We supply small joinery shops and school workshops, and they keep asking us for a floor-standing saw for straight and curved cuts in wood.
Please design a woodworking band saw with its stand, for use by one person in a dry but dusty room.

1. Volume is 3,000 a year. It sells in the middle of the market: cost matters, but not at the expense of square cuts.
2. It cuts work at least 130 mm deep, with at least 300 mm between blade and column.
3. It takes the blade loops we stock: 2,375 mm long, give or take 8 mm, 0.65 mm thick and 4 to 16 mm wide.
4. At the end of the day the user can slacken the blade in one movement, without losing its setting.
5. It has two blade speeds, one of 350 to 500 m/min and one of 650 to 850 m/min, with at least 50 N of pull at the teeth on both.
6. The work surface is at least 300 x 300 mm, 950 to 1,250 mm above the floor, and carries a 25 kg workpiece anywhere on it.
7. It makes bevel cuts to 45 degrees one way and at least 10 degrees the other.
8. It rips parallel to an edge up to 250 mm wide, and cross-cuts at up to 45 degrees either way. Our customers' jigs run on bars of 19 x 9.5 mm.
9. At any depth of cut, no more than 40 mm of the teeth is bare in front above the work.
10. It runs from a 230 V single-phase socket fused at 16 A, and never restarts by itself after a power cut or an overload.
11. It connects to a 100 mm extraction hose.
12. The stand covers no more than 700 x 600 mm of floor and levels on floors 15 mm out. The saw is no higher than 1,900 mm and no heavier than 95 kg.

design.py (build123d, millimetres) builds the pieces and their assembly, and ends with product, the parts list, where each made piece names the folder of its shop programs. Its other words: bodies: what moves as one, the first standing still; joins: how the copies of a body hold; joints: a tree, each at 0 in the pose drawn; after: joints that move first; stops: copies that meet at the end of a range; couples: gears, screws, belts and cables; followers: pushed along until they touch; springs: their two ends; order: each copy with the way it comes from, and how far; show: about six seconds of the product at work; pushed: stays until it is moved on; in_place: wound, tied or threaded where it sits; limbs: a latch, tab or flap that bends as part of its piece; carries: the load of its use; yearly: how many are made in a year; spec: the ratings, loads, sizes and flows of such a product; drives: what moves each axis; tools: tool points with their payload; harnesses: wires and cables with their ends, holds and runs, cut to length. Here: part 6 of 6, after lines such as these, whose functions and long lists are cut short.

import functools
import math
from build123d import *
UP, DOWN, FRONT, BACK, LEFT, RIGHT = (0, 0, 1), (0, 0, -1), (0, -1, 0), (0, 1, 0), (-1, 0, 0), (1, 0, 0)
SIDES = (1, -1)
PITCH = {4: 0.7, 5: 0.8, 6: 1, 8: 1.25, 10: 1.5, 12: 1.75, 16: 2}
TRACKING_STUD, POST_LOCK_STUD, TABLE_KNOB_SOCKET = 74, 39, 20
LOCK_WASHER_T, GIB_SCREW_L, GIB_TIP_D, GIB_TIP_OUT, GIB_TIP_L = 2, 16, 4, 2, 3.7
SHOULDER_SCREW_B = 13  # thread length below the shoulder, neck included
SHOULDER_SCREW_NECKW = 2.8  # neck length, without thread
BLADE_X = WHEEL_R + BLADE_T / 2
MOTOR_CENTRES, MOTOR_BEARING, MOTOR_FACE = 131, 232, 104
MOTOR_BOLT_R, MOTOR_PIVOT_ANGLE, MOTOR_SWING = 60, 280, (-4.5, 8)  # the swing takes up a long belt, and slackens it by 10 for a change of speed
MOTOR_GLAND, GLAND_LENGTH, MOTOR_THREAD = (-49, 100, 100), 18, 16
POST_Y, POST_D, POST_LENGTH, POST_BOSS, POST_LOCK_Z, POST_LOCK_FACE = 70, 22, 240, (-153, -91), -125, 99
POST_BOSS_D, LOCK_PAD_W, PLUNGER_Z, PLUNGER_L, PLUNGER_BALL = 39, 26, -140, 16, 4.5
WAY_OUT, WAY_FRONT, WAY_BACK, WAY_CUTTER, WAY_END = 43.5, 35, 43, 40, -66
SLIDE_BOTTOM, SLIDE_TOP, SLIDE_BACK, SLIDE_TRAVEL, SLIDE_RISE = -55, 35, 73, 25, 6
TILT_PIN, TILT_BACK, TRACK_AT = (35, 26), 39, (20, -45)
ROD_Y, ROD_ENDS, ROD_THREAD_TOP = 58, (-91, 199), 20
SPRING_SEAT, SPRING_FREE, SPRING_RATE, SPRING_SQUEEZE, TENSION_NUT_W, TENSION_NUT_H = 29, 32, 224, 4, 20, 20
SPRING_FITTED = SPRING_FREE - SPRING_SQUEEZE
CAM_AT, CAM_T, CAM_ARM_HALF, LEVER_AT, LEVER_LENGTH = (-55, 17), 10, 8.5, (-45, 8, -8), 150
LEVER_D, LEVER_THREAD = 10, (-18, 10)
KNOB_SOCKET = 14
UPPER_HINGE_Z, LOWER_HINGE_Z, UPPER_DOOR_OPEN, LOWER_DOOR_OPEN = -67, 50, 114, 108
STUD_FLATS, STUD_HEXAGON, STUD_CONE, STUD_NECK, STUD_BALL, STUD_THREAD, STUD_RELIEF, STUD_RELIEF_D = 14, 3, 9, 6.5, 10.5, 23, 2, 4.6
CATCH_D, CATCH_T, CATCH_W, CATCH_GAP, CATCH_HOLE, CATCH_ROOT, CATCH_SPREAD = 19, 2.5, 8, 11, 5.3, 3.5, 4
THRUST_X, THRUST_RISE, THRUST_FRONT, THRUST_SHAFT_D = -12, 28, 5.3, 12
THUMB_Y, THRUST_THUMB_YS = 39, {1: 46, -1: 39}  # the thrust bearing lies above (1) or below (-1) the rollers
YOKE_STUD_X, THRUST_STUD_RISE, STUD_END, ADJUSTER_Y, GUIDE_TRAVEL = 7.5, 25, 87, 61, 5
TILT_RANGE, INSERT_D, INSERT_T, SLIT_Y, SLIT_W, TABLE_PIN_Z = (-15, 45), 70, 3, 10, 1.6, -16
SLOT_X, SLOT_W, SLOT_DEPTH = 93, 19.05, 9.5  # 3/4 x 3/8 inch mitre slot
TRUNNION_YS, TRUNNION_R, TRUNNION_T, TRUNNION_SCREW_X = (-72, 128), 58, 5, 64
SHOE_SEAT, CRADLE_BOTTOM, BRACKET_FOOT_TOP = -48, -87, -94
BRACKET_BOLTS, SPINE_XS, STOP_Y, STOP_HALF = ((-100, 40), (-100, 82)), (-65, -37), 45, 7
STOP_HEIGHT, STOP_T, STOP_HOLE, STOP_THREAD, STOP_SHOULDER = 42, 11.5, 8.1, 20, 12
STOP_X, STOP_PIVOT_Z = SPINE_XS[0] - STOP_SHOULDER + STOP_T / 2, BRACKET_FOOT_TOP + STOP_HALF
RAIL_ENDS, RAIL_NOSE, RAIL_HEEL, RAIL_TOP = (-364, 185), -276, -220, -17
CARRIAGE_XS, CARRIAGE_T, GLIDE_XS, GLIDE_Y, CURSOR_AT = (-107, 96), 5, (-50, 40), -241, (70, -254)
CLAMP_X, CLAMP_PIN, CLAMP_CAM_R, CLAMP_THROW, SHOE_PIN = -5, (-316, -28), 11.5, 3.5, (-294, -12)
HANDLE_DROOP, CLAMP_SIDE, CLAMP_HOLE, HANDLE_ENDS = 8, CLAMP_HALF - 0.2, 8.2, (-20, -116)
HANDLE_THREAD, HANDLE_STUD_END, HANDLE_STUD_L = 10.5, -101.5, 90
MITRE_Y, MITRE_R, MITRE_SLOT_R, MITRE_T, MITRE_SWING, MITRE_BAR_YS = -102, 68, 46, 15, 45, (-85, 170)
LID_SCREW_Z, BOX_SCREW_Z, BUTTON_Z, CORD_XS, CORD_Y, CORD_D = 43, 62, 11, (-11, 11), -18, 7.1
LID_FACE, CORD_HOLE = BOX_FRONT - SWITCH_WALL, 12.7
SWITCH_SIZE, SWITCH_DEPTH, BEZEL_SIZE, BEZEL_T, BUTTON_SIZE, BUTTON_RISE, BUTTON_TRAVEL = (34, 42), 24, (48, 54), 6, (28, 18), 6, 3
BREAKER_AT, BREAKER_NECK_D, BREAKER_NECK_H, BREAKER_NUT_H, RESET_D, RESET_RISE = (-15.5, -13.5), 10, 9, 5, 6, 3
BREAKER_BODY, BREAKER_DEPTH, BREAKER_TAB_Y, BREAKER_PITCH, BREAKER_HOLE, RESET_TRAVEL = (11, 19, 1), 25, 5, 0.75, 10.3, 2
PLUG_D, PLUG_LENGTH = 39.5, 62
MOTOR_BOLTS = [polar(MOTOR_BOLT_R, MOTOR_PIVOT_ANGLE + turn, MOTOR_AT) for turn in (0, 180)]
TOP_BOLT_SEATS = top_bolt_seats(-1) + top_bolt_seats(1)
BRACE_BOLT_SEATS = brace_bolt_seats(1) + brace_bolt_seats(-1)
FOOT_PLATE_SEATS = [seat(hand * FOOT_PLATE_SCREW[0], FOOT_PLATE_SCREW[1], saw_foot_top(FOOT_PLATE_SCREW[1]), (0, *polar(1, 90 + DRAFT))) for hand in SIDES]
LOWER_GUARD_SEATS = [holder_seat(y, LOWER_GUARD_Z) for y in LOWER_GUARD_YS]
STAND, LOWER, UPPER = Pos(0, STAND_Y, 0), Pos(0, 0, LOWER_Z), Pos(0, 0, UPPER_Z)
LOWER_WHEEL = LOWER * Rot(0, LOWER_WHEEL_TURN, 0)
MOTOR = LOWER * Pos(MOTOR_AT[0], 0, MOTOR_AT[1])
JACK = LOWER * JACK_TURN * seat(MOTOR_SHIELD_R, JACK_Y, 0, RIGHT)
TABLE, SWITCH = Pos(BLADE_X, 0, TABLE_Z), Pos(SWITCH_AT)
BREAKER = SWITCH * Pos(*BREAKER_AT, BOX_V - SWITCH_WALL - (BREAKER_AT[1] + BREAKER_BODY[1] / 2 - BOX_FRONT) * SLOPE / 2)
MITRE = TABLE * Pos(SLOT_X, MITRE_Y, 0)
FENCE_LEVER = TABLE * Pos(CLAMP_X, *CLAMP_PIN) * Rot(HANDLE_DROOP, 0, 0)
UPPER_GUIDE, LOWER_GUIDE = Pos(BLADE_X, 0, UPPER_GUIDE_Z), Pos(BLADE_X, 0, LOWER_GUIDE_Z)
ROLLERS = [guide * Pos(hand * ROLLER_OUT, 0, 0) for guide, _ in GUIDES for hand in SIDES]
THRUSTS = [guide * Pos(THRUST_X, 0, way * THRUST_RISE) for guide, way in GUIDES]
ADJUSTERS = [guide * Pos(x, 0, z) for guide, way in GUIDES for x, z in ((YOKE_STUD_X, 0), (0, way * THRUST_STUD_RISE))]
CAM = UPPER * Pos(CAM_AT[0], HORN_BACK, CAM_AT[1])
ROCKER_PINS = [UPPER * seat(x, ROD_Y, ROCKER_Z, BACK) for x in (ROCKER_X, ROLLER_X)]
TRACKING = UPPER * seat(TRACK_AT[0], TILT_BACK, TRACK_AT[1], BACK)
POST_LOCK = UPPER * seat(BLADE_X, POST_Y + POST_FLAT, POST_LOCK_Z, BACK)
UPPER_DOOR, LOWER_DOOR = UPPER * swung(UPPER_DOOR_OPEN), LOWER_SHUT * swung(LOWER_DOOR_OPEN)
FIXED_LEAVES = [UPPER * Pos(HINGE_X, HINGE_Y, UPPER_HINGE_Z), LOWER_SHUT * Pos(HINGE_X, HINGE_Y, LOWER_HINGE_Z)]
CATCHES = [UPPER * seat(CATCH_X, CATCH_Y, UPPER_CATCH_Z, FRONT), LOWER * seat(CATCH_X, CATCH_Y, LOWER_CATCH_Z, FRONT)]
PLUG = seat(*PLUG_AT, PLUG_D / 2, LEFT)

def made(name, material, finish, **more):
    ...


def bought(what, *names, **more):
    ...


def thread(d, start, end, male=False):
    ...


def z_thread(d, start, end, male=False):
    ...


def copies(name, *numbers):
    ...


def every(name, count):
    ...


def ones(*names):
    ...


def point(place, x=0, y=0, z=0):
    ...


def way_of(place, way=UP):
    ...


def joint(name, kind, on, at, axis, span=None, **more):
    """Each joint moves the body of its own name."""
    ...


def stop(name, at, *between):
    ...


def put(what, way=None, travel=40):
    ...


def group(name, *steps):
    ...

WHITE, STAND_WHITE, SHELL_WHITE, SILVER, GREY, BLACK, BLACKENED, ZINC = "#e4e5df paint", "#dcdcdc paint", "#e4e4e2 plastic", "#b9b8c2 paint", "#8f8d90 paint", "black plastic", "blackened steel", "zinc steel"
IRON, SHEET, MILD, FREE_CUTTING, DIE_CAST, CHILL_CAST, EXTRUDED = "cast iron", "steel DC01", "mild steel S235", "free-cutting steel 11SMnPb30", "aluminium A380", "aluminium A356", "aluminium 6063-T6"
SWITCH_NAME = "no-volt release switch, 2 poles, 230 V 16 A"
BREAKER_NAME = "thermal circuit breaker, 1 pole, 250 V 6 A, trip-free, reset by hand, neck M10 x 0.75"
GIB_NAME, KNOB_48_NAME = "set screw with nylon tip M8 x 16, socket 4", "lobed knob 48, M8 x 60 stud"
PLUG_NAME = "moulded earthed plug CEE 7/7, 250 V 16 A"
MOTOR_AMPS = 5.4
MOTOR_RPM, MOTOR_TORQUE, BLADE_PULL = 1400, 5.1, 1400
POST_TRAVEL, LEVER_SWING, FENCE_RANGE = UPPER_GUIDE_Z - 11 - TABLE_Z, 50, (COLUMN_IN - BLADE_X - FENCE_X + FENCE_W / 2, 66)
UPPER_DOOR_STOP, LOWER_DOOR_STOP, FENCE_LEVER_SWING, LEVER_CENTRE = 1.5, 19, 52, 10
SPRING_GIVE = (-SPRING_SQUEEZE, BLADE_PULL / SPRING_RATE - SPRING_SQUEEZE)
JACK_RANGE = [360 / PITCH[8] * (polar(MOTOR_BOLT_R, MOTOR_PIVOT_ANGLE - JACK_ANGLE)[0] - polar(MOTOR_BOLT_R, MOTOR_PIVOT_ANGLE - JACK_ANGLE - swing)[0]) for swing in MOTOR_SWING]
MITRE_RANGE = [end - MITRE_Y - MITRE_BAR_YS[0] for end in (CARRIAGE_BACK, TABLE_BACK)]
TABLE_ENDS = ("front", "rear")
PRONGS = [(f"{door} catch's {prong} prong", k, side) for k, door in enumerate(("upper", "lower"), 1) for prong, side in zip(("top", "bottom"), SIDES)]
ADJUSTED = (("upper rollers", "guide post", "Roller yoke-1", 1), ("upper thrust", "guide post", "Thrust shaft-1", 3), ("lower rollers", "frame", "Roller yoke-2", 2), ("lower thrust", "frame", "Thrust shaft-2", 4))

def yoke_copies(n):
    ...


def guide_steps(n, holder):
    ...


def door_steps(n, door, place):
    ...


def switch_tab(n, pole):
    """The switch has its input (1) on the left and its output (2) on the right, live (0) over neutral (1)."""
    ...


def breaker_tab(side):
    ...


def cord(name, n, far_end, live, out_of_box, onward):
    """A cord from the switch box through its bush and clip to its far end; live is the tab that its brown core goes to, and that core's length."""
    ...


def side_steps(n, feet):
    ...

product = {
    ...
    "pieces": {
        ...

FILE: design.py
        **made("Tension nut", MILD, ZINC, threads=z_thread(10, 0, TENSION_NUT_H)), **made("Tension collar", FREE_CUTTING, BLACKENED), **made("Tension knob", "PA6-GF30", BLACK), **made("Rod bush", "PA6", BLACK),
        **made("Rocker post", MILD, BLACKENED), **made("Rocker", MILD, BLACKENED), **made("Rocker spacer", FREE_CUTTING, BLACKENED), **made("Cam roller", "steel C45", BLACKENED),
        **made("Release cam", "steel C45", BLACKENED, threads=[thread(10, LEVER_AT, (LEVER_AT[0] + 20, *LEVER_AT[1:]))]), **made("Cam sleeve", FREE_CUTTING, "steel"),
        **made("Release lever", "alloy steel 42CrMo4", BLACKENED, threads=z_thread(LEVER_D, *LEVER_THREAD, True)), **made("Lever grip", "TPE", "black rubber"),
        **bought(f"compression spring of flat wire 19.2 x 10.5, free length {SPRING_FREE}, {SPRING_RATE} N/mm", "Tension spring", material="spring steel", finish="yellow paint", grams=32),
        **bought("spring pin 3 x 26, ISO 8752", "Collar pin", material="spring steel", finish=BLACKENED), **bought("spring pin 3 x 18, ISO 8752", "Knob pin", material="spring steel", finish=BLACKENED),
        **bought(KNOB_48_NAME, "Tracking knob", "Jack knob", material="PA6", finish=BLACK),
        **bought(KNOB_48_NAME, "Tracking stud", "Jack stud", material="zinc steel", finish=ZINC, threads=z_thread(8, 0, TRACKING_STUD - KNOB_SOCKET, True)),
        **bought("wing nut M8, American form", "Tracking wing nut", material="mild steel", finish=BLACKENED, threads=z_thread(8, 0, 7)),
        # covers and doors
        **made("Back cover", "ABS", SHELL_WHITE), **made("Upper door", "ABS", SHELL_WHITE), **made("Lower door", "ABS", SHELL_WHITE), **made("Wheel hood", "ABS", SHELL_WHITE), **made("Column guard", "ABS", BLACK),
        **made("Door knob", "bakelite", BLACK), **made("Catch stud", FREE_CUTTING, BLACKENED, threads=z_thread(6, -STUD_RELIEF, -STUD_THREAD, True)),
        **made("Door catch", "acetal (POM)", BLACK),
        **bought("piano hinge 40 x 1, 200 long, steel", "Fixed leaf", "Door leaf", material="mild steel", finish=BLACKENED),
        # blade guides
        **made("Guide post", "steel C45", BLACKENED), **made("Upper guide holder", CHILL_CAST, GREY), **made("Lower guide holder", CHILL_CAST, GREY), **made("Roller yoke", CHILL_CAST, GREY),
        **made("Roller eccentric", FREE_CUTTING, BLACKENED), **made("Thrust shaft", FREE_CUTTING, BLACKENED), **made("Adjusting nut", FREE_CUTTING, BLACKENED),
        **made("Blade guard", SHEET, ZINC), **made("Lower blade guard", SHEET, ZINC),
        **bought("BEARING 608", "Side roller inner", "Side roller outer"), **bought("BEARING 6200", "Thrust bearing inner", "Thrust bearing outer"),
        **bought("spade thumb screw M6 x 18", "Thumb screw", material="zinc steel", finish=ZINC, threads=z_thread(6, 0, 18, True)),
        **bought("ball plunger M8 x 16 with hexagon socket, 38 to 68 N", "Post plunger", material="free-cutting steel", finish=BLACKENED, threads=z_thread(8, 1, PLUNGER_L + 1, True)),
        **bought("lobed knob 46, M8 x 25 stud", "Post lock knob", material="PA6", finish=BLACK),
        **bought("lobed knob 46, M8 x 25 stud", "Post lock stud", material="zinc steel", finish=ZINC, threads=z_thread(8, 0, POST_LOCK_STUD - KNOB_SOCKET, True)),
        # table, fence and mitre gauge
        **made("Table", IRON, "cast iron"), **made("Trunnion bracket", IRON, WHITE), **made("Trunnion", "zinc", "aluminium"), **made("Clamp shoe", "zinc", "aluminium"),
        **made("Table insert", "aluminium 5052-H32", "aluminium"), **made("Table pin", FREE_CUTTING, BLACKENED), **made("Table stop", MILD, BLACKENED), **made("Tilt pointer", SHEET, ZINC),
        **bought("spring pin 3 x 6, ISO 8752", "Insert pin", material="spring steel", finish=BLACKENED),
        **bought("lobed knob 46, M10 threaded bush", "Table lock knob", material="PA6", finish=BLACK, threads=z_thread(10, 0, TABLE_KNOB_SOCKET)),
        **made("Front rail", EXTRUDED, "aluminium"), **made("Rear rail", EXTRUDED, "aluminium"), **made("Fence", EXTRUDED, "aluminium"), **made("Fence carriage", EXTRUDED, "aluminium"),
        **made("Right rail cap", "ABS", BLACK), **made("Left rail cap", "ABS", BLACK), **made("Fence glide", "PA6", "white plastic"), **made("Cursor lens", "acrylic", "clear"),
        **made("Fence shoe", "PA6-GF30", BLACK), **made("Fence pad", "rubber NBR", "black rubber"), **made("Fence cam", "cast steel", BLACKENED), **made("Fence handle", "bakelite", BLACK),
        **made("Fence spacer", SHEET, BLACKENED), **bought(GIB_NAME, "Gib tip", material="PA6", finish="white plastic"),
        **bought(GIB_NAME, "Gib screw", material="alloy steel", finish=BLACKENED, threads=z_thread(8, GIB_TIP_OUT, GIB_SCREW_L, True)),
        **bought("spring pin 8 x 40, ISO 8752", "Fence cam pin", material="spring steel", finish=BLACKENED), **bought("spring pin 6 x 40, ISO 8752", "Shoe pin", material="spring steel", finish=BLACKENED),
        **bought("ribbed tube plug 25 x 25", "Rear rail plug", material="LDPE", finish=BLACK), **bought("ribbed tube plug 50 x 40", "Fence plug", material="LDPE", finish=BLACK),
        **made("Mitre head", DIE_CAST, "black paint"), **made("Mitre pointer", SHEET, ZINC), **made("Mitre handle", "bakelite", BLACK),
        **made("Mitre bar", MILD, BLACKENED, threads=[thread(6, (0, -MITRE_SLOT_R, 0), (0, -MITRE_SLOT_R, -SLOT_DEPTH))]), **made("Slot washer", FREE_CUTTING, BLACKENED),
        **bought("stud M6 x 35, DIN 976", "Mitre stud", material="zinc steel", finish=ZINC, threads=z_thread(6, 0, 35, True)),
        **bought("stud M8 x 90, DIN 976", "Handle stud", material="zinc steel", finish=ZINC, threads=z_thread(8, HANDLE_ENDS[0] - HANDLE_STUD_END, HANDLE_STUD_L, True)),
        # switch
        **made("Switch box", "ABS V0", BLACK), **made("Switch lid", "ABS V0", BLACK),
        **bought(SWITCH_NAME, "Switch", material="PA6", finish="#e3bd2a plastic", grams=85),
        **bought(SWITCH_NAME, "Stop button", material="PA6", finish="#d8343a plastic"), **bought(SWITCH_NAME, "Start button", material="PA6", finish="#1f9a5e plastic"),
        **bought(BREAKER_NAME, "Overload breaker", material="PA6", finish=BLACK, grams=12, threads=[{**thread(BREAKER_NECK_D, (0, 0, 0), (0, 0, BREAKER_NECK_H), True), "pitch": BREAKER_PITCH}]),
        **bought(BREAKER_NAME, "Reset button", material="PA6", finish=BLACK), **bought("ISO4035 M10x0.75", "Breaker nut"),
        **bought("strain relief bushing, hole 12.7, round cord 7.2", "Cord bush", material="PA6", finish=BLACK), **bought("P-clip 7 x 10, nylon", "Cord clip", material="PA6", finish=BLACK),
        **bought(PLUG_NAME, "Mains plug", material="pvc", finish=BLACK), **bought(PLUG_NAME, "Plug contacts", material="brass", finish="nickel"),
        **bought("serrated lock washer M4, DIN 6798", "Earth lock washer", material="spring steel", finish=ZINC),
        # fasteners
        **bought("ISO4017 M16x50", "Frame bolt"), **bought("ISO4017 M10x55", "Trunnion bolt"), **bought("ISO4017 M8x30", "Saw bolt"), **bought("ISO4017 M8x25", "Bracket bolt"),
        **bought("ISO4017 M6x20", "Holder set bolt", "Holder bolt"), **bought("ISO4017 M6x16", "Trunnion screw", "Front rail bolt"), **bought("ISO4017 M6x12", "Brace bolt", "Guard bolt"),
        **bought("ISO4762 M8x25", "Motor screw", finish=BLACKENED), **bought("ISO4762 M6x20", "Pulley screw", finish=BLACKENED), **bought("ISO4762 M6x12", "Rear rail screw", finish=BLACKENED),
        **bought("ISO4762 M6x16", "Fence screw", finish=BLACKENED), **bought("ISO4762 M5x20", "Pinch screw", finish=BLACKENED), **bought("ISO4762 M5x10", "Roller screw", finish=BLACKENED),
        **bought("ISO7380 M8x40", "Rocker bolt", finish=ZINC), **bought("ISO7380 M8x25", "Cam screw", finish=ZINC), **bought("ISO7380 M8x20", "Post screw", finish=ZINC), **bought("ISO7380 M6x35", "Stop screw", finish=ZINC),
        **bought("ISO4762 M5x35", "Upper catch screw", finish=BLACKENED), **bought("ISO4762 M5x12", "Lower catch screw", finish=BLACKENED),
        **bought("ISO7045 M5x16", "Column guard screw", finish=BLACKENED), **bought("ISO7045 M5x10", "Port screw", "Cover screw", "Hood screw", "Lower guard screw", "Clip screw", "Foot plate screw"),
        **bought("ISO7045 M5x10", "Box screw", finish=BLACKENED), **bought("ISO7045 M4x10", "Lower hinge screw", "Door screw", finish=BLACKENED), **bought("ISO7045 M4x8", "Pointer screw", "Earth screw"),
        **bought("TAPPING 3.5x9.5", "Upper hinge screw", finish=BLACKENED), **bought("TAPPING 3.5x13", "Lid screw", finish=BLACKENED),
        **bought("ISO4026 M8x40", "Adjusting stud", finish=BLACKENED), **bought("ISO4026 M6x8", "Pulley set screw"),
        **bought("shoulder screw 8 x 12, M6, ISO 7379", "Stop pivot", material="alloy steel", finish=BLACKENED, threads=z_thread(6, -STOP_SHOULDER, -23, True)),
        **bought("shoulder screw 10 x 10, M8, ISO 7379, 12.9", "Motor pivot", material="alloy steel 12.9", finish=BLACKENED, grams=20.4, threads=z_thread(8, -SHOULDER_SCREW_NECKW, -SHOULDER_SCREW_B, True)),
        **bought("spring lock washer M8, DIN 7980, square section, 8.1 x 12.7 x 2", "Motor lock washer", material="zinc steel", finish=ZINC),
        **bought("disc spring C16, DIN 2093, 16 x 8.2 x 0.4, 0.9 high when free", "Stop washer", material="spring steel", finish=BLACKENED, flexible=True),
        **bought("ISO4035 M12", "Axle nut"), **bought("ISO4032 M10", "Foot nut"), **bought("ISO4032 M10", "Lever nut", finish=BLACKENED), **bought("ISO4035 M10", "Levelling nut"), **bought("ISO4035 M8", "Gib nut"),
        **bought("ISO7040 M8", "Rocker nut"), **bought("ISO4032 M6", "Stop nut"), **bought("lock nut M4, DIN 985", "Door nut", material="zinc steel", finish=ZINC, threads=z_thread(4, 0, 5)),
        **bought("ISO7089 M16", "Frame washer"), **bought("ISO7089 M8", "Saw washer", "Motor washer", "Post washer", "Rocker washer", "Cam washer"), **bought("ISO7089 M6", "Guard washer", "Mitre washer"),
        **bought("ISO7089 M5", "Roller washer"), **bought("INSERT M6x24", "Knob insert"), **bought("INSERT M6x12", "Handle insert"), **bought("ISO10642 M4x8", "Slot washer screw", finish=BLACKENED),
        **bought("ISO2338 8x20", "Frame dowel"), **bought("ISO2338 6x16", "Deck dowel"), **bought("ISO2338 8x70", "Tilt pin"), **bought("ISO2338 6x24", "Mitre pin"),
    },
    "bodies": {
        "frame": ones("Lower frame"),
        "motor swing": ones("Motor case", "Motor cowl", "Motor pivot", "Motor screw", "Motor washer", "Motor lock washer"), "jack screw": ones("Jack stud", "Jack knob"),
        "motor": ones("Motor shaft", "Motor key", "Motor pulley", "Pulley set screw"),
        "lower wheel": ones("Lower wheel", "Tyre", "Lower shaft", "Shaft spacer", "Shaft circlip", "Wheel key", "Wheel washer", "Wheel bolt", "Wheel pulley") + every("Pulley screw", 3) + every("Shaft bearing inner", 2),
        "release lever": ones("Release cam", "Release lever", "Lever nut", "Lever grip"),
        "rocker": ones("Rocker") + every("Rocker bolt", 2) + every("Rocker washer", 2) + every("Rocker nut", 2) + every("Rocker spacer", 2), "cam roller": ones("Cam roller"),
        "wheel lift": ones("Wheel slide", "Tension scale", "Tilt pin", "Rod bush", "Tension spring"),
        "spring give": ones("Tension nut"),
        "tension screw": ones("Tension rod", "Tension collar", "Tension knob", "Collar pin", "Knob pin"),
        "tracking screw": ones("Tracking stud", "Tracking knob"), "tracking lock": ones("Tracking wing nut"),
        "wheel tilt": ones("Tilt bracket", "Upper axle", "Bearing spacer", "Axle nut") + every("Wheel bearing inner", 2),
        "upper wheel": ["Upper wheel-1", "Tyre-2"] + every("Wheel bearing outer", 2) + every("Hub circlip", 2),
        "upper door": ones("Upper door", "Door leaf", "Door knob", "Knob insert", "Catch stud") + copies("Door screw", 1, 2, 3) + copies("Door nut", 1, 2, 3),
        "lower door": ["Lower door-1", "Door leaf-2", "Door knob-2", "Knob insert-2", "Catch stud-2"] + copies("Door screw", 4, 5, 6) + copies("Door nut", 4, 5, 6),
        "post lock": ones("Post lock stud", "Post lock knob"),
        "guide post": ones("Guide post", "Upper guide holder", "Holder set bolt", "Blade guard") + every("Guard washer", 2) + every("Guard bolt", 2) + every("Adjusting stud", 2) + copies("Thumb screw", 1, 3),
        "upper rollers": yoke_copies(1), "lower rollers": yoke_copies(2),
        "upper thrust": ones("Thrust shaft", "Thrust bearing inner"), "lower thrust": ["Thrust shaft-2", "Thrust bearing inner-2"],
        **{f"{name} nut": [f"Adjusting nut-{k}"] for k, (name, *_) in enumerate(ADJUSTED, 1)},
        **{f"side roller {k}": [f"Side roller outer-{k}"] for k in (1, 2, 3, 4)},
        **{f"thrust roller {k}": [f"Thrust bearing outer-{k}"] for k in (1, 2)},
        **{f"{end} table clamp": [f"Clamp shoe-{k}", f"Trunnion bolt-{k}"] for k, end in enumerate(TABLE_ENDS, 1)},
        **{f"{end} table lock": [f"Table lock knob-{k}"] for k, end in enumerate(TABLE_ENDS, 1)},
        "table stop": ones("Table stop", "Stop nut", "Stop screw"),
        "table tilt": ones("Table", "Table insert", "Insert pin", "Table pin", "Front rail", "Right rail cap", "Left rail cap", "Rear rail") + every("Trunnion", 2) + every("Trunnion screw", 4)
        + every("Front rail bolt", 2) + every("Rear rail plug", 2) + every("Rear rail screw", 2),
        "fence": ones("Fence carriage", "Fence spacer", "Fence", "Cursor lens", "Shoe pin", "Fence cam pin") + every("Fence plug", 2) + every("Fence screw", 4) + every("Fence glide", 3)
        + every("Gib screw", 2) + every("Gib tip", 2) + every("Gib nut", 2),
        "fence lever": ones("Fence cam", "Fence handle", "Handle stud"), "fence shoe": ones("Fence shoe", "Fence pad"),
        "mitre slide": ones("Mitre bar", "Slot washer", "Slot washer screw", "Mitre pin", "Mitre stud", "Mitre washer", "Mitre pointer") + ["Pointer screw-2"],
        "mitre angle": ones("Mitre head"), "mitre lock": ones("Mitre handle", "Handle insert"),
        "start button": ones("Start button"), "stop button": ones("Stop button"), "reset button": ones("Reset button"),
    },
    # Thread locker holds the axle nut, the pulley, roller and cam screws, the pulley's set screw, the pivots of motor and stop, the plunger, and the adjusting, mitre and catch studs.
    "joins": [
        *[[f"Foot gusset-{k}", f"Stand side-{(k + 1) // 2}", "weld"] for k in (1, 2, 3, 4)],  # MIG
        ["Stand stiffener-1", "Stand top-1", "weld"],  # ten spot welds, before coating
        *[[copy, "Lower frame-1", "press"] for copy in every("Frame dowel", 2) + every("Deck dowel", 4)],
        *[[copy, "Lower shaft-1", "press"] for copy in every("Shaft bearing inner", 2)],
        *[[copy, "Upper wheel-1", "press"] for copy in every("Wheel bearing outer", 2) + ["Tyre-2"]],
        *[[f"Thrust bearing inner-{k}", f"Thrust shaft-{k}", "press"] for k in (1, 2)], *[[f"Door knob-{k}", f"Knob insert-{k}", "overmould"] for k in (1, 2)],
        *[[copy, "Fence carriage-1", "press"] for copy in ones("Shoe pin", "Fence cam pin")], *[[copy, "Fence carriage-1", "glue"] for copy in every("Fence glide", 2) + ones("Cursor lens")],
        *[[copy, "Fence-1", "press"] for copy in every("Fence plug", 2)], ["Fence glide-3", "Fence-1", "glue"],
        *[[copy, "Rear rail-1", "press"] for copy in every("Rear rail plug", 2)],
        *[[copy, "Switch box-1", "snap"] for copy in every("Cord bush", 2)],
        *[[*ones(*pair), "press"] for pair in (
            ("Tyre", "Lower wheel"), ("Upper axle", "Tilt bracket"), ("Tilt pin", "Wheel slide"), ("Rod bush", "Wheel slide"), ("Collar pin", "Tension rod"), ("Collar pin", "Tension collar"),
            ("Knob pin", "Tension rod"), ("Knob pin", "Tension knob"), ("Lever grip", "Release lever"), ("Insert pin", "Table"), ("Table pin", "Table"), ("Mitre pin", "Mitre bar"))],
        *[[copy, "Front rail-1", "glue"] for copy in ones("Right rail cap", "Left rail cap")],
        ["Tyre-1", "Lower wheel-1", "glue"], ["Tyre-2", "Upper wheel-1", "glue"],  # contact cement, or they would lift at speed
        *[[f"Roller eccentric-{k}", f"Roller yoke-{(k + 1) // 2}", "clamp"] for k in (1, 2, 3, 4)],
        ["Tension scale-1", "Wheel slide-1", "glue"], ["Switch-1", "Switch lid-1", "snap"], ["Mitre handle-1", "Handle insert-1", "overmould"], ["Fence handle-1", "Handle stud-1", "overmould"],
        ["Table insert-1", "Table-1", "rests"], ["Fence pad-1", "Fence shoe-1", "glue"],
        ["Shaft circlip-1", "Lower shaft-1", "snap"], *[[copy, "Upper wheel-1", "snap"] for copy in every("Hub circlip", 2)],
        *[[copy, "Lower frame-1", "snap"] for copy in every("Housing circlip", 2)],
    ],
    "joints": [
        joint("motor swing", "hinge", "frame", point(LOWER, MOTOR_BOLTS[0][0], MOTOR_FACE, MOTOR_BOLTS[0][1]), BACK, MOTOR_SWING, holds_by=["Motor washer-1", "Lower frame-1"]),
        joint("jack screw", "screw", "frame", point(JACK), way_of(JACK), JACK_RANGE, pitch=PITCH[8]),
        joint("motor", "hinge", "motor swing", point(MOTOR, y=MOTOR_FACE), BACK),
        joint("lower wheel", "hinge", "frame", point(LOWER), BACK),
        joint("release lever", "hinge", "frame", point(CAM), BACK, (0, LEVER_SWING), holds_by=["Release cam-1", "Cam roller-1"]),
        joint("rocker", "hinge", "frame", point(ROCKER_PINS[0]), BACK, (-9, 0.5)),
        joint("cam roller", "hinge", "rocker", point(ROCKER_PINS[1]), BACK),
        joint("wheel lift", "slide", "frame", point(UPPER, y=WAY_BACK), UP, (-SLIDE_TRAVEL, SLIDE_RISE)),  # the rise takes up a blade that is 12 longer than the fitted one
        joint("spring give", "slide", "wheel lift", point(UPPER, y=ROD_Y), UP, SPRING_GIVE, after={"release lever": LEVER_SWING}, holds_by="load"),  # from the free length to the blade's full pull
        joint("tension screw", "screw", "spring give", point(UPPER, y=ROD_Y), UP, [360 * drop / PITCH[10] for drop in (-SLIDE_RISE, SLIDE_TRAVEL)], pitch=PITCH[10], after={"release lever": LEVER_SWING}),
        joint("tracking screw", "screw", "wheel lift", point(TRACKING), BACK, (-450, 450), pitch=PITCH[8], after={"tracking lock": 720}),
        joint("tracking lock", "screw", "tracking screw", point(TRACKING), BACK, (0, 720), pitch=PITCH[8]),
        joint("wheel tilt", "hinge", "wheel lift", point(UPPER, 0, *TILT_PIN), RIGHT, (-1.5, 1.5)),
        joint("upper wheel", "hinge", "wheel tilt", point(UPPER), BACK),
        joint("upper door", "hinge", "frame", point(FIXED_LEAVES[0]), DOWN, (-UPPER_DOOR_OPEN, UPPER_DOOR_STOP), holds_by="hand"),
        joint("lower door", "hinge", "frame", point(FIXED_LEAVES[1]), DOWN, (-LOWER_DOOR_OPEN, LOWER_DOOR_STOP), holds_by="hand"),
        joint("post lock", "screw", "frame", point(POST_LOCK), BACK, (0, 180), pitch=PITCH[8]),
        joint("guide post", "slide", "frame", point(UPPER, BLADE_X, POST_Y, POST_LOCK_Z), UP, (-POST_TRAVEL, 0), after={"post lock": 180}, holds_by=["Post lock stud-1", "Guide post-1"]),
        *[joint(name, "slide", on, point(place, y=THUMB_Y), BACK, (forward, GUIDE_TRAVEL), holds_by=[f"Thumb screw-{k}", copy])  # the thrust bearings go as far forward once a narrower blade is fitted
          for (name, on, copy, k), place, forward in zip(ADJUSTED, (UPPER_GUIDE, THRUSTS[0], LOWER_GUIDE, THRUSTS[1]), (-GUIDE_TRAVEL, 0) * 2)],
        *[joint(f"{name} nut", "hinge", name, point(place, y=ADJUSTER_Y), BACK) for (name, *_), place in zip(ADJUSTED, ADJUSTERS)],
        *[joint(f"side roller {k}", "hinge", "upper rollers" if k < 3 else "lower rollers", point(place), BACK) for k, place in enumerate(ROLLERS, 1)],
        *[joint(f"thrust roller {k}", "hinge", on, point(THRUSTS[k - 1], y=THRUST_FRONT), BACK) for k, on in ((1, "upper thrust"), (2, "lower thrust"))],
        *[joint(f"{end} table clamp", "slide", "frame", point(TABLE, 0, y, CRADLE_BOTTOM), UP, (0, PITCH[10]), after={f"{end} table lock": 360}, holds_by="hand") for end, y in zip(TABLE_ENDS, TRUNNION_YS)],
        *[joint(f"{end} table lock", "screw", f"{end} table clamp", point(TABLE, 0, y, CRADLE_BOTTOM), DOWN, (0, 360), pitch=PITCH[10]) for end, y in zip(TABLE_ENDS, TRUNNION_YS)],
        joint("table stop", "hinge", "frame", point(TABLE, STOP_X, STOP_Y, STOP_PIVOT_Z), LEFT, (0, 90), holds_by=["Stop washer-1", "Table stop-1"]),
        joint("table tilt", "hinge", "frame", point(TABLE), BACK, TILT_RANGE, after={"front table lock": 360, "rear table lock": 360, "table stop": 90}, holds_by=["Trunnion bracket-1", "Trunnion-1"]),
        joint("fence", "slide", "table tilt", point(TABLE, 0, GLIDE_Y, RAIL_TOP), RIGHT, FENCE_RANGE, after={"fence lever": 50}, holds_by=["Fence pad-1", "Front rail-1"], lifts_off=True),
        joint("fence lever", "hinge", "fence", point(FENCE_LEVER), LEFT, (0, FENCE_LEVER_SWING), holds_by=["Fence cam-1", "Fence shoe-1"]),
        joint("fence shoe", "hinge", "fence", point(TABLE, CLAMP_X, *SHOE_PIN), LEFT, (0, 6)),
        joint("mitre slide", "slide", "table tilt", point(MITRE), BACK, MITRE_RANGE, comes_out=True),
        joint("mitre lock", "screw", "mitre slide", point(MITRE, y=-MITRE_SLOT_R), UP, (0, 360), pitch=PITCH[6]),
        joint("mitre angle", "hinge", "mitre slide", point(MITRE), UP, (-MITRE_SWING, MITRE_SWING), after={"mitre lock": 360}, holds_by=["Mitre washer-1", "Mitre head-1"]),
        *[joint(name, "slide", "frame", point(SWITCH, 0, LID_FACE, z), BACK, (0, BUTTON_TRAVEL)) for name, z in (("stop button", BUTTON_Z), ("start button", -BUTTON_Z))],
        joint("reset button", "slide", "frame", point(BREAKER), DOWN, (0, RESET_TRAVEL)),
    ],
    "stops": [
        *[stop("motor swing", angle, "Motor screw-1", "Lower frame-1") for angle in MOTOR_SWING],
        stop("wheel lift", -SLIDE_TRAVEL, "Wheel slide-1", "Upper arm-1"),
        stop("upper door", -UPPER_DOOR_OPEN, "Upper door-1", "Back cover-1"), stop("lower door", -LOWER_DOOR_OPEN, "Lower door-1", "Lower frame-1"),
        stop("guide post", 0, "Upper guide holder-1", "Upper arm-1"), stop("guide post", -POST_TRAVEL, "Upper guide holder-1", "Table-1"),
        *[stop("table tilt", angle, "Trunnion-1", "Trunnion bolt-1") for angle in TILT_RANGE],
        *[stop("table stop", angle, "Table stop-1", "Trunnion bracket-1") for angle in (0, 90)],
        stop("fence", FENCE_RANGE[0], "Fence-1", "Upper arm-1"), stop("fence lever", 0, "Fence cam-1", "Fence shoe-1"), stop("mitre slide", MITRE_RANGE[0], "Mitre bar-1", "Fence carriage-1"),
        stop("tracking lock", 0, "Tracking wing nut-1", "Wheel slide-1"), stop("post lock", 0, "Post lock stud-1", "Guide post-1"), stop("mitre lock", 0, "Mitre handle-1", "Mitre washer-1"),
        *[stop(f"{end} table clamp", 0, f"Clamp shoe-{k}", f"Trunnion-{k}") for k, end in enumerate(TABLE_ENDS, 1)],
        *[stop(f"{end} table lock", 0, f"Table lock knob-{k}", "Trunnion bracket-1") for k, end in enumerate(TABLE_ENDS, 1)],
        *[stop("mitre angle", side * MITRE_SWING, "Mitre head-1", "Mitre stud-1") for side in SIDES],
    ],
    "couples": [
        {"follows": "lower wheel", "drive": "motor", "between": ["Wheel pulley-1", "Motor pulley-1"], "belt": "Belt-1"},
        {"follows": "upper wheel", "drive": "lower wheel", "between": ["Tyre-2", "Tyre-1"], "belt": "Blade-1"},
        *[{"follows": name, "drive": f"{name} nut", "ratio": PITCH[8] / 360, "between": [f"Adjusting stud-{k}", f"Adjusting nut-{k}"]} for k, (name, *_) in enumerate(ADJUSTED, 1)],
    ],
    "followers": [
        {"joint": "motor swing", "between": ["Motor case-1", "Jack stud-1"], "pushed": True},
        {"joint": "rocker", "between": ["Cam roller-1", "Release cam-1"], "toward": -1},
        {"joint": "wheel lift", "between": ["Tension collar-1", "Rocker-1"], "toward": -1},
        {"joint": "wheel tilt", "between": ["Tilt bracket-1", "Tracking stud-1"], "toward": 1},
        {"joint": "fence shoe", "between": ["Fence shoe-1", "Fence cam-1"], "toward": 1},
        *[{"joint": name, "between": [name, f"Catch stud-{k}"], "toward": -1} for name, k, _ in PRONGS],
    ],
    "springs": [{"copy": "Tension spring-1", "from": ["spring give", point(UPPER, 0, ROD_Y, SPRING_SEAT - SPRING_FITTED)], "to": ["wheel lift", point(UPPER, 0, ROD_Y, SPRING_SEAT)]}],
    "limbs": [{"name": name, "of": f"Door catch-{k}", "box": [[-CATCH_D, min(0, side * CATCH_D), CATCH_ROOT], [CATCH_D, max(0, side * CATCH_D), 2 * CATCH_D]],
               "at": point(CATCHES[k - 1], 0, side * (CATCH_GAP + CATCH_T) / 2, CATCH_ROOT), "axis": [-side, 0, 0], "range": [0, CATCH_SPREAD]} for name, k, side in PRONGS],
    "drives": [{"joint": "motor", "by": ["Motor case-1", "Motor shaft-1"], "rated": MOTOR_TORQUE, "peak": 9, "speed": 6 * MOTOR_RPM, "brake": False}],
    "tools": [{"on": "Table-1", "at": point(TABLE, 0, -60), "payload_kg": 25}],
    "carries": [{"on": ["Table-1"], "newtons": 250}],

    # Supply: 230 V single phase from the plug, 5.4 A, fused at 16 A in the building. Live and neutral pass the no-volt release switch,
    # whose red button stops the saw, and the motor cord to the motor's terminal box. Both earth cores are bonded to the column.
    # The overload breaker lies in the live ahead of the switch: when it trips the switch drops out, and the saw stays off until it is reset and started.
    # The doors have no interlock.
    "harnesses": [
        cord("Mains cord", 1, {"on": "Mains plug-1", "by": "mould", "at": point(PLUG, z=PLUG_LENGTH), "out": list(LEFT)}, (breaker_tab(-1), 70),
             [130, [-250, 20, 1052], [-265, 33, 1022]], [1278, [-258, 200, 955], [-170, 370, 620], [-40, 400, 250], [80, 410, 50]]),
        cord("Motor cord", 2, {"on": "Motor case-1", "by": "lead", "at": point(MOTOR, MOTOR_GLAND[0] - GLAND_LENGTH, MOTOR_FACE + MOTOR_GLAND[1], MOTOR_GLAND[2]), "out": list(LEFT)}, (switch_tab(2, 0), 56),
             [149, [-235, 21, 1048], [-261, 30, 1008]], [305, [-255, 170, 935], [-215, 202, 855]]),
        {"name": "Breaker link", "after": "@earth", "ends": {"breaker": breaker_tab(1), "switch": switch_tab(1, 0)}, "runs": [["breaker", 76, "switch"]],
         "wires": [["L1 protected", "breaker.1", "switch.1", "1.5 mm2 brown", MOTOR_AMPS]]},
    ],
    "order": [
        # stand
        side_steps(1, (1, 2)), put("@side 1"), put(every("Stand brace", 2), LEFT), side_steps(2, (3, 4)), put("@side 2", LEFT),
        *[put(copies(name, *range(k + 1, k + 5)), way_of(BRACE_BOLT_SEATS[k], way), 20) for k in (0, 4) for name, way in (("Brace bolt", UP), ("Brace nut", DOWN))],
        group("top", put("Stand top-1"), put("Stand stiffener-1", DOWN, 60)), put("@top", UP, 60),
        *[put(copies(name, *range(k + 1, k + 5)), way_of(TOP_BOLT_SEATS[k], way), 25) for k in (0, 4) for name, way in (("Top bolt", UP), ("Top nut", DOWN))],
        # frame
        put("Lower frame-1", UP), put(ones("Right foot plate", "Left foot plate"), FRONT), put(every("Foot plate screw", 2), way_of(FOOT_PLATE_SEATS[0])),
        put(every("Saw washer", 4), UP), put(every("Saw bolt", 4), UP), put(every("Saw nut", 4), DOWN),
        put(every("Frame dowel", 2) + every("Deck dowel", 4), UP), put("Upper arm-1", UP),
        {"put": ["Frame washer-1"], "path": [[0, 0, 30], [-80, 0, 0]]}, {"put": ["Frame bolt-1"], "path": [[0, 0, 52], [-80, 0, 0]]},
        put("Dust port-1", BACK), put(every("Port screw", 3), BACK), put("Wheel hood-1", FRONT), put(every("Hood screw", 2), FRONT),
        # drive
        put("Housing circlip-1", FRONT),
        group("shaft", put("Lower shaft-1"), put(ones("Shaft bearing inner", "Shaft bearing outer"), BACK, 90), put("Wheel key-1", way_of(LOWER_WHEEL))), put("@shaft", FRONT, 120),
        put("Housing circlip-2", FRONT, 60), put("Shaft spacer-1", BACK, 80), put(["Shaft bearing inner-2", "Shaft bearing outer-2"], BACK), put("Shaft circlip-1", BACK),
        group("motor", put(ones("Motor case", "Motor cowl", "Motor shaft")), put("Motor key-1", UP), put("Motor pulley-1", FRONT, 50), put("Pulley set screw-1", UP)), put("@motor", BACK, 110),
        put("Motor pivot-1", FRONT), put("Motor washer-1", FRONT), put("Motor lock washer-1", FRONT), put("Motor screw-1", FRONT), put(ones("Jack stud", "Jack knob"), way_of(JACK), 28),
        group("lower wheel", put("Lower wheel-1"), put("Tyre-1", FRONT), put("Wheel pulley-1", BACK), put(every("Pulley screw", 3), BACK)), put("@lower wheel", FRONT, 90),
        put("Wheel washer-1", FRONT), put("Wheel bolt-1", FRONT), {"put": ["Belt-1"], "in_place": "wound"},  # the belt is hung round the shaft before the wheel goes on, and is rolled onto its steps here
        # tension unit and quick release
        group("slide", put("Wheel slide-1"), put("Tension scale-1", BACK), put("Rod bush-1", UP), put("Tension spring-1", FRONT, 50), put("Tension nut-1", FRONT, 50),
              group("tilt", put("Tilt bracket-1"), put("Upper axle-1", FRONT)), put("@tilt", FRONT), put("Tilt pin-1", RIGHT, 90),
              group("tracking", put(ones("Tracking stud", "Tracking knob")), put("Tracking wing nut-1", FRONT, 60)), put("@tracking", BACK)),
        put("@slide", UP, 100),
        put("Rocker post-1", BACK), put(every("Post washer", 2), BACK), put(every("Post screw", 2), BACK),
        group("lever", put("Release lever-1"), put("Lever grip-1", LEFT, 80), put("Lever nut-1", RIGHT), put("Release cam-1", RIGHT), put("Cam sleeve-1", BACK)),
        put("@lever", BACK), put("Cam washer-1", BACK), put("Cam screw-1", BACK),
        put("Rocker-1", UP), put(every("Rocker spacer", 2), RIGHT), put("Cam roller-1", LEFT),
        put(every("Rocker bolt", 2), FRONT, 50), put(every("Rocker washer", 2), BACK), put(every("Rocker nut", 2), BACK),
        group("rod", put("Tension rod-1"), put("Tension collar-1", UP, 140), put("Collar pin-1", RIGHT), put("Tension knob-1", UP), put("Knob pin-1", RIGHT)), put("@rod", UP, 180),
        # back cover and upper wheel
        put("Back cover-1", FRONT, 90), put(every("Cover screw", 2), FRONT),
        group("upper wheel", put("Upper wheel-1"), put("Tyre-2", FRONT), put("Hub circlip-1", FRONT), put("Hub circlip-2", BACK), put(["Wheel bearing inner-2", "Wheel bearing outer-2"], BACK),
              put("Bearing spacer-1", FRONT), put(ones("Wheel bearing inner", "Wheel bearing outer"), FRONT)),
        put("@upper wheel", FRONT, 70), put("Axle nut-1", FRONT),
        # doors and column guard
        door_steps(1, "Upper door-1", UPPER_DOOR), {"put": ["@door 1"], "path": [[0, -3, 0], [-40, -10, 0]]}, put(every("Upper hinge screw", 3), FRONT),
        door_steps(2, "Lower door-1", LOWER_DOOR), {"put": ["@door 2"], "path": [[0, -2, 0], [-40, 0, 0]]}, put(every("Lower hinge screw", 3), FRONT),
        put("Column guard-1", FRONT, 70), put(every("Column guard screw", 2), FRONT, 50),
        put(every("Door catch", 2), FRONT), put(ones("Upper catch screw", "Lower catch screw"), FRONT, 70),
        # guides and blade
        put("Guide post-1", UP, 100), put("Post plunger-1", BACK), put(ones("Post lock stud", "Post lock knob"), BACK),
        group("upper guide", *guide_steps(1, "Upper guide holder-1"), put("Blade guard-1", RIGHT), put(every("Guard washer", 2), RIGHT), put(every("Guard bolt", 2), RIGHT)),
        {"put": ["@upper guide"], "path": [[0, 0, -60], [120, 0, 0]]}, put("Holder set bolt-1", RIGHT),
        group("lower guide", *guide_steps(2, "Lower guide holder-1")), put("@lower guide", UP), put(every("Holder bolt", 2), UP),
        group("bracket", put("Trunnion bracket-1"), put("Tilt pointer-1", FRONT), put("Pointer screw-1", FRONT),
              group("stop", put("Stop screw-1"), put("Stop nut-1", DOWN), put("Table stop-1", DOWN)), put("Stop washer-1", LEFT), put("@stop", LEFT, 15), put("Stop pivot-1", LEFT)),
        {"put": ["@bracket"], "path": [[0, 0, 75], [0, -220, 0]]}, put(every("Bracket bolt", 2), UP),
        {"put": ["Blade-1"], "in_place": "threaded"},  # the welded loop is laid in from the front, with the wheel let down
        {"put": ["Lower blade guard-1"], "path": [[0, -22, 0], [60, 0, 0]]}, put(every("Lower guard screw", 2), way_of(LOWER_GUARD_SEATS[0])),
        # switch
        group("box", put("Switch box-1"), {"put": ones("Overload breaker", "Reset button"), "path": [[0, 0, -15], [0, -50, 0]]}, put("Breaker nut-1", UP, 20)),
        put("@box", FRONT, 60), put(every("Box screw", 2), FRONT), put(every("Cord bush", 2), DOWN, 20), group("earth", put("Earth screw-1"), put("Earth lock washer-1", BACK)), put("@earth", FRONT, 60), put(ones("Mains plug", "Plug contacts"), BACK),
        group("switch", put("Switch lid-1"), put(ones("Switch", "Stop button", "Start button"), FRONT)), put("@switch", FRONT), put(every("Lid screw", 2), FRONT),
        put(every("Cord clip", 2), LEFT), put(every("Clip screw", 2), LEFT),
        # table, fence and mitre gauge
        group("table", put("Table-1"), put("Insert pin-1", UP),
              *[step for k in (1, 2) for step in (group(f"trunnion {k}", put(f"Trunnion-{k}"), put(f"Clamp shoe-{k}", UP), put(f"Trunnion bolt-{k}", UP, 90)), put(f"@trunnion {k}", DOWN))],
              put(every("Trunnion screw", 4), DOWN)),
        {"put": ["@table"], "path": [[0, 0, 58], [0, -SLIT_Y, 0], [-140, 0, 0]]},
        put(every("Table lock knob", 2), DOWN, 25), {"put": ["Table insert-1"], "path": [[0, 0, 10]]}, put("Table pin-1", RIGHT),
        group("front rail", put("Front rail-1"), put("Right rail cap-1", RIGHT), put("Left rail cap-1", LEFT)), put("@front rail", FRONT), put(every("Front rail bolt", 2), FRONT, 20),
        group("rear rail", put("Rear rail-1"), put("Rear rail plug-1", LEFT), put("Rear rail plug-2", RIGHT)), put("@rear rail", BACK), put(every("Rear rail screw", 2), BACK),
        group("fence", put("Fence carriage-1"), group("shoe", put("Fence shoe-1"), put("Fence pad-1", BACK)), put("@shoe", DOWN, 60), put("Shoe pin-1", RIGHT, 130),
              put("Fence cam-1", FRONT), put("Fence cam pin-1", RIGHT, 130),
              group("fence handle", put("Handle stud-1"), put("Fence handle-1", way_of(FENCE_LEVER, FRONT))), put("@fence handle", way_of(FENCE_LEVER, FRONT)),
              *[put([f"Gib screw-{k}", f"Gib tip-{k}"], BACK) for k in (1, 2)], put(every("Gib nut", 2), BACK),
              put("Cursor lens-1", DOWN), put("Fence spacer-1", UP), put("Fence-1", UP), put(every("Fence screw", 4), UP, 60), put(every("Fence glide", 3), DOWN), put("Fence plug-1", FRONT), put("Fence plug-2", BACK)),
        put("@fence", UP, 55),
        group("mitre", put("Mitre bar-1"), put("Slot washer-1", DOWN), put("Slot washer screw-1", DOWN), put(ones("Mitre pin", "Mitre stud"), UP), put("Mitre head-1", UP, 50), put("Mitre washer-1", UP),
              group("mitre handle", put("Handle insert-1"), put("Mitre handle-1", UP)), put("@mitre handle", UP), put("Mitre pointer-1", UP), put("Pointer screw-2", UP)),
        put("@mitre", BACK, 380),
    ],
    "show": [
        {"move": {"release lever": LEVER_CENTRE}, "seconds": 0.2},
        {"move": {"release lever": LEVER_SWING, "spring give": -SPRING_SQUEEZE}, "seconds": 0.4},
        {"move": {"release lever": LEVER_CENTRE, "spring give": 0}, "seconds": 0.4},
        {"move": {"release lever": 0}, "seconds": 0.2},
        {"move": {"motor": 720}, "seconds": 0.9, "steady": True},
        {"move": {"upper door": -UPPER_DOOR_OPEN, "lower door": -LOWER_DOOR_OPEN, "post lock": 180, "fence lever": 50}, "seconds": 0.9},
        {"move": {"guide post": -80, "fence": -60}, "seconds": 0.7},
        {"move": {"post lock": 0, "fence lever": 0, "start button": BUTTON_TRAVEL}, "seconds": 0.3},
        {"move": {"motor": 1800, "mitre slide": 60, "start button": 0}, "seconds": 1.1, "steady": True},
        {"move": {"stop button": BUTTON_TRAVEL, "mitre slide": 0, "post lock": 180, "front table lock": 360, "rear table lock": 360}, "seconds": 0.3},
        {"move": {"stop button": 0, "guide post": 0, "table tilt": 35}, "seconds": 0.8},
    ],
    "spec": {"grams": 83000, "volts": 230, "watts": 1200, "size": [None, None, 1700],
             "mates": [["Lower shaft-1", "keyed shaft 20"], ["Lower wheel-1", "keyed hub 20"], ["Motor pulley-1", "keyed hub 14"], ["Lower frame-1", "housing seat 6204"], ["Upper wheel-1", "housing seat 6202"]],
             "loads": [{"on": "Upper axle-1", "newtons": BLADE_PULL, "way": list(DOWN), "at": point(UPPER)}, {"on": "Lower shaft-1", "newtons": BLADE_PULL, "way": list(UP), "at": point(LOWER)},
                       {"joint": "motor", "newton_metres": MOTOR_TORQUE}]},
}
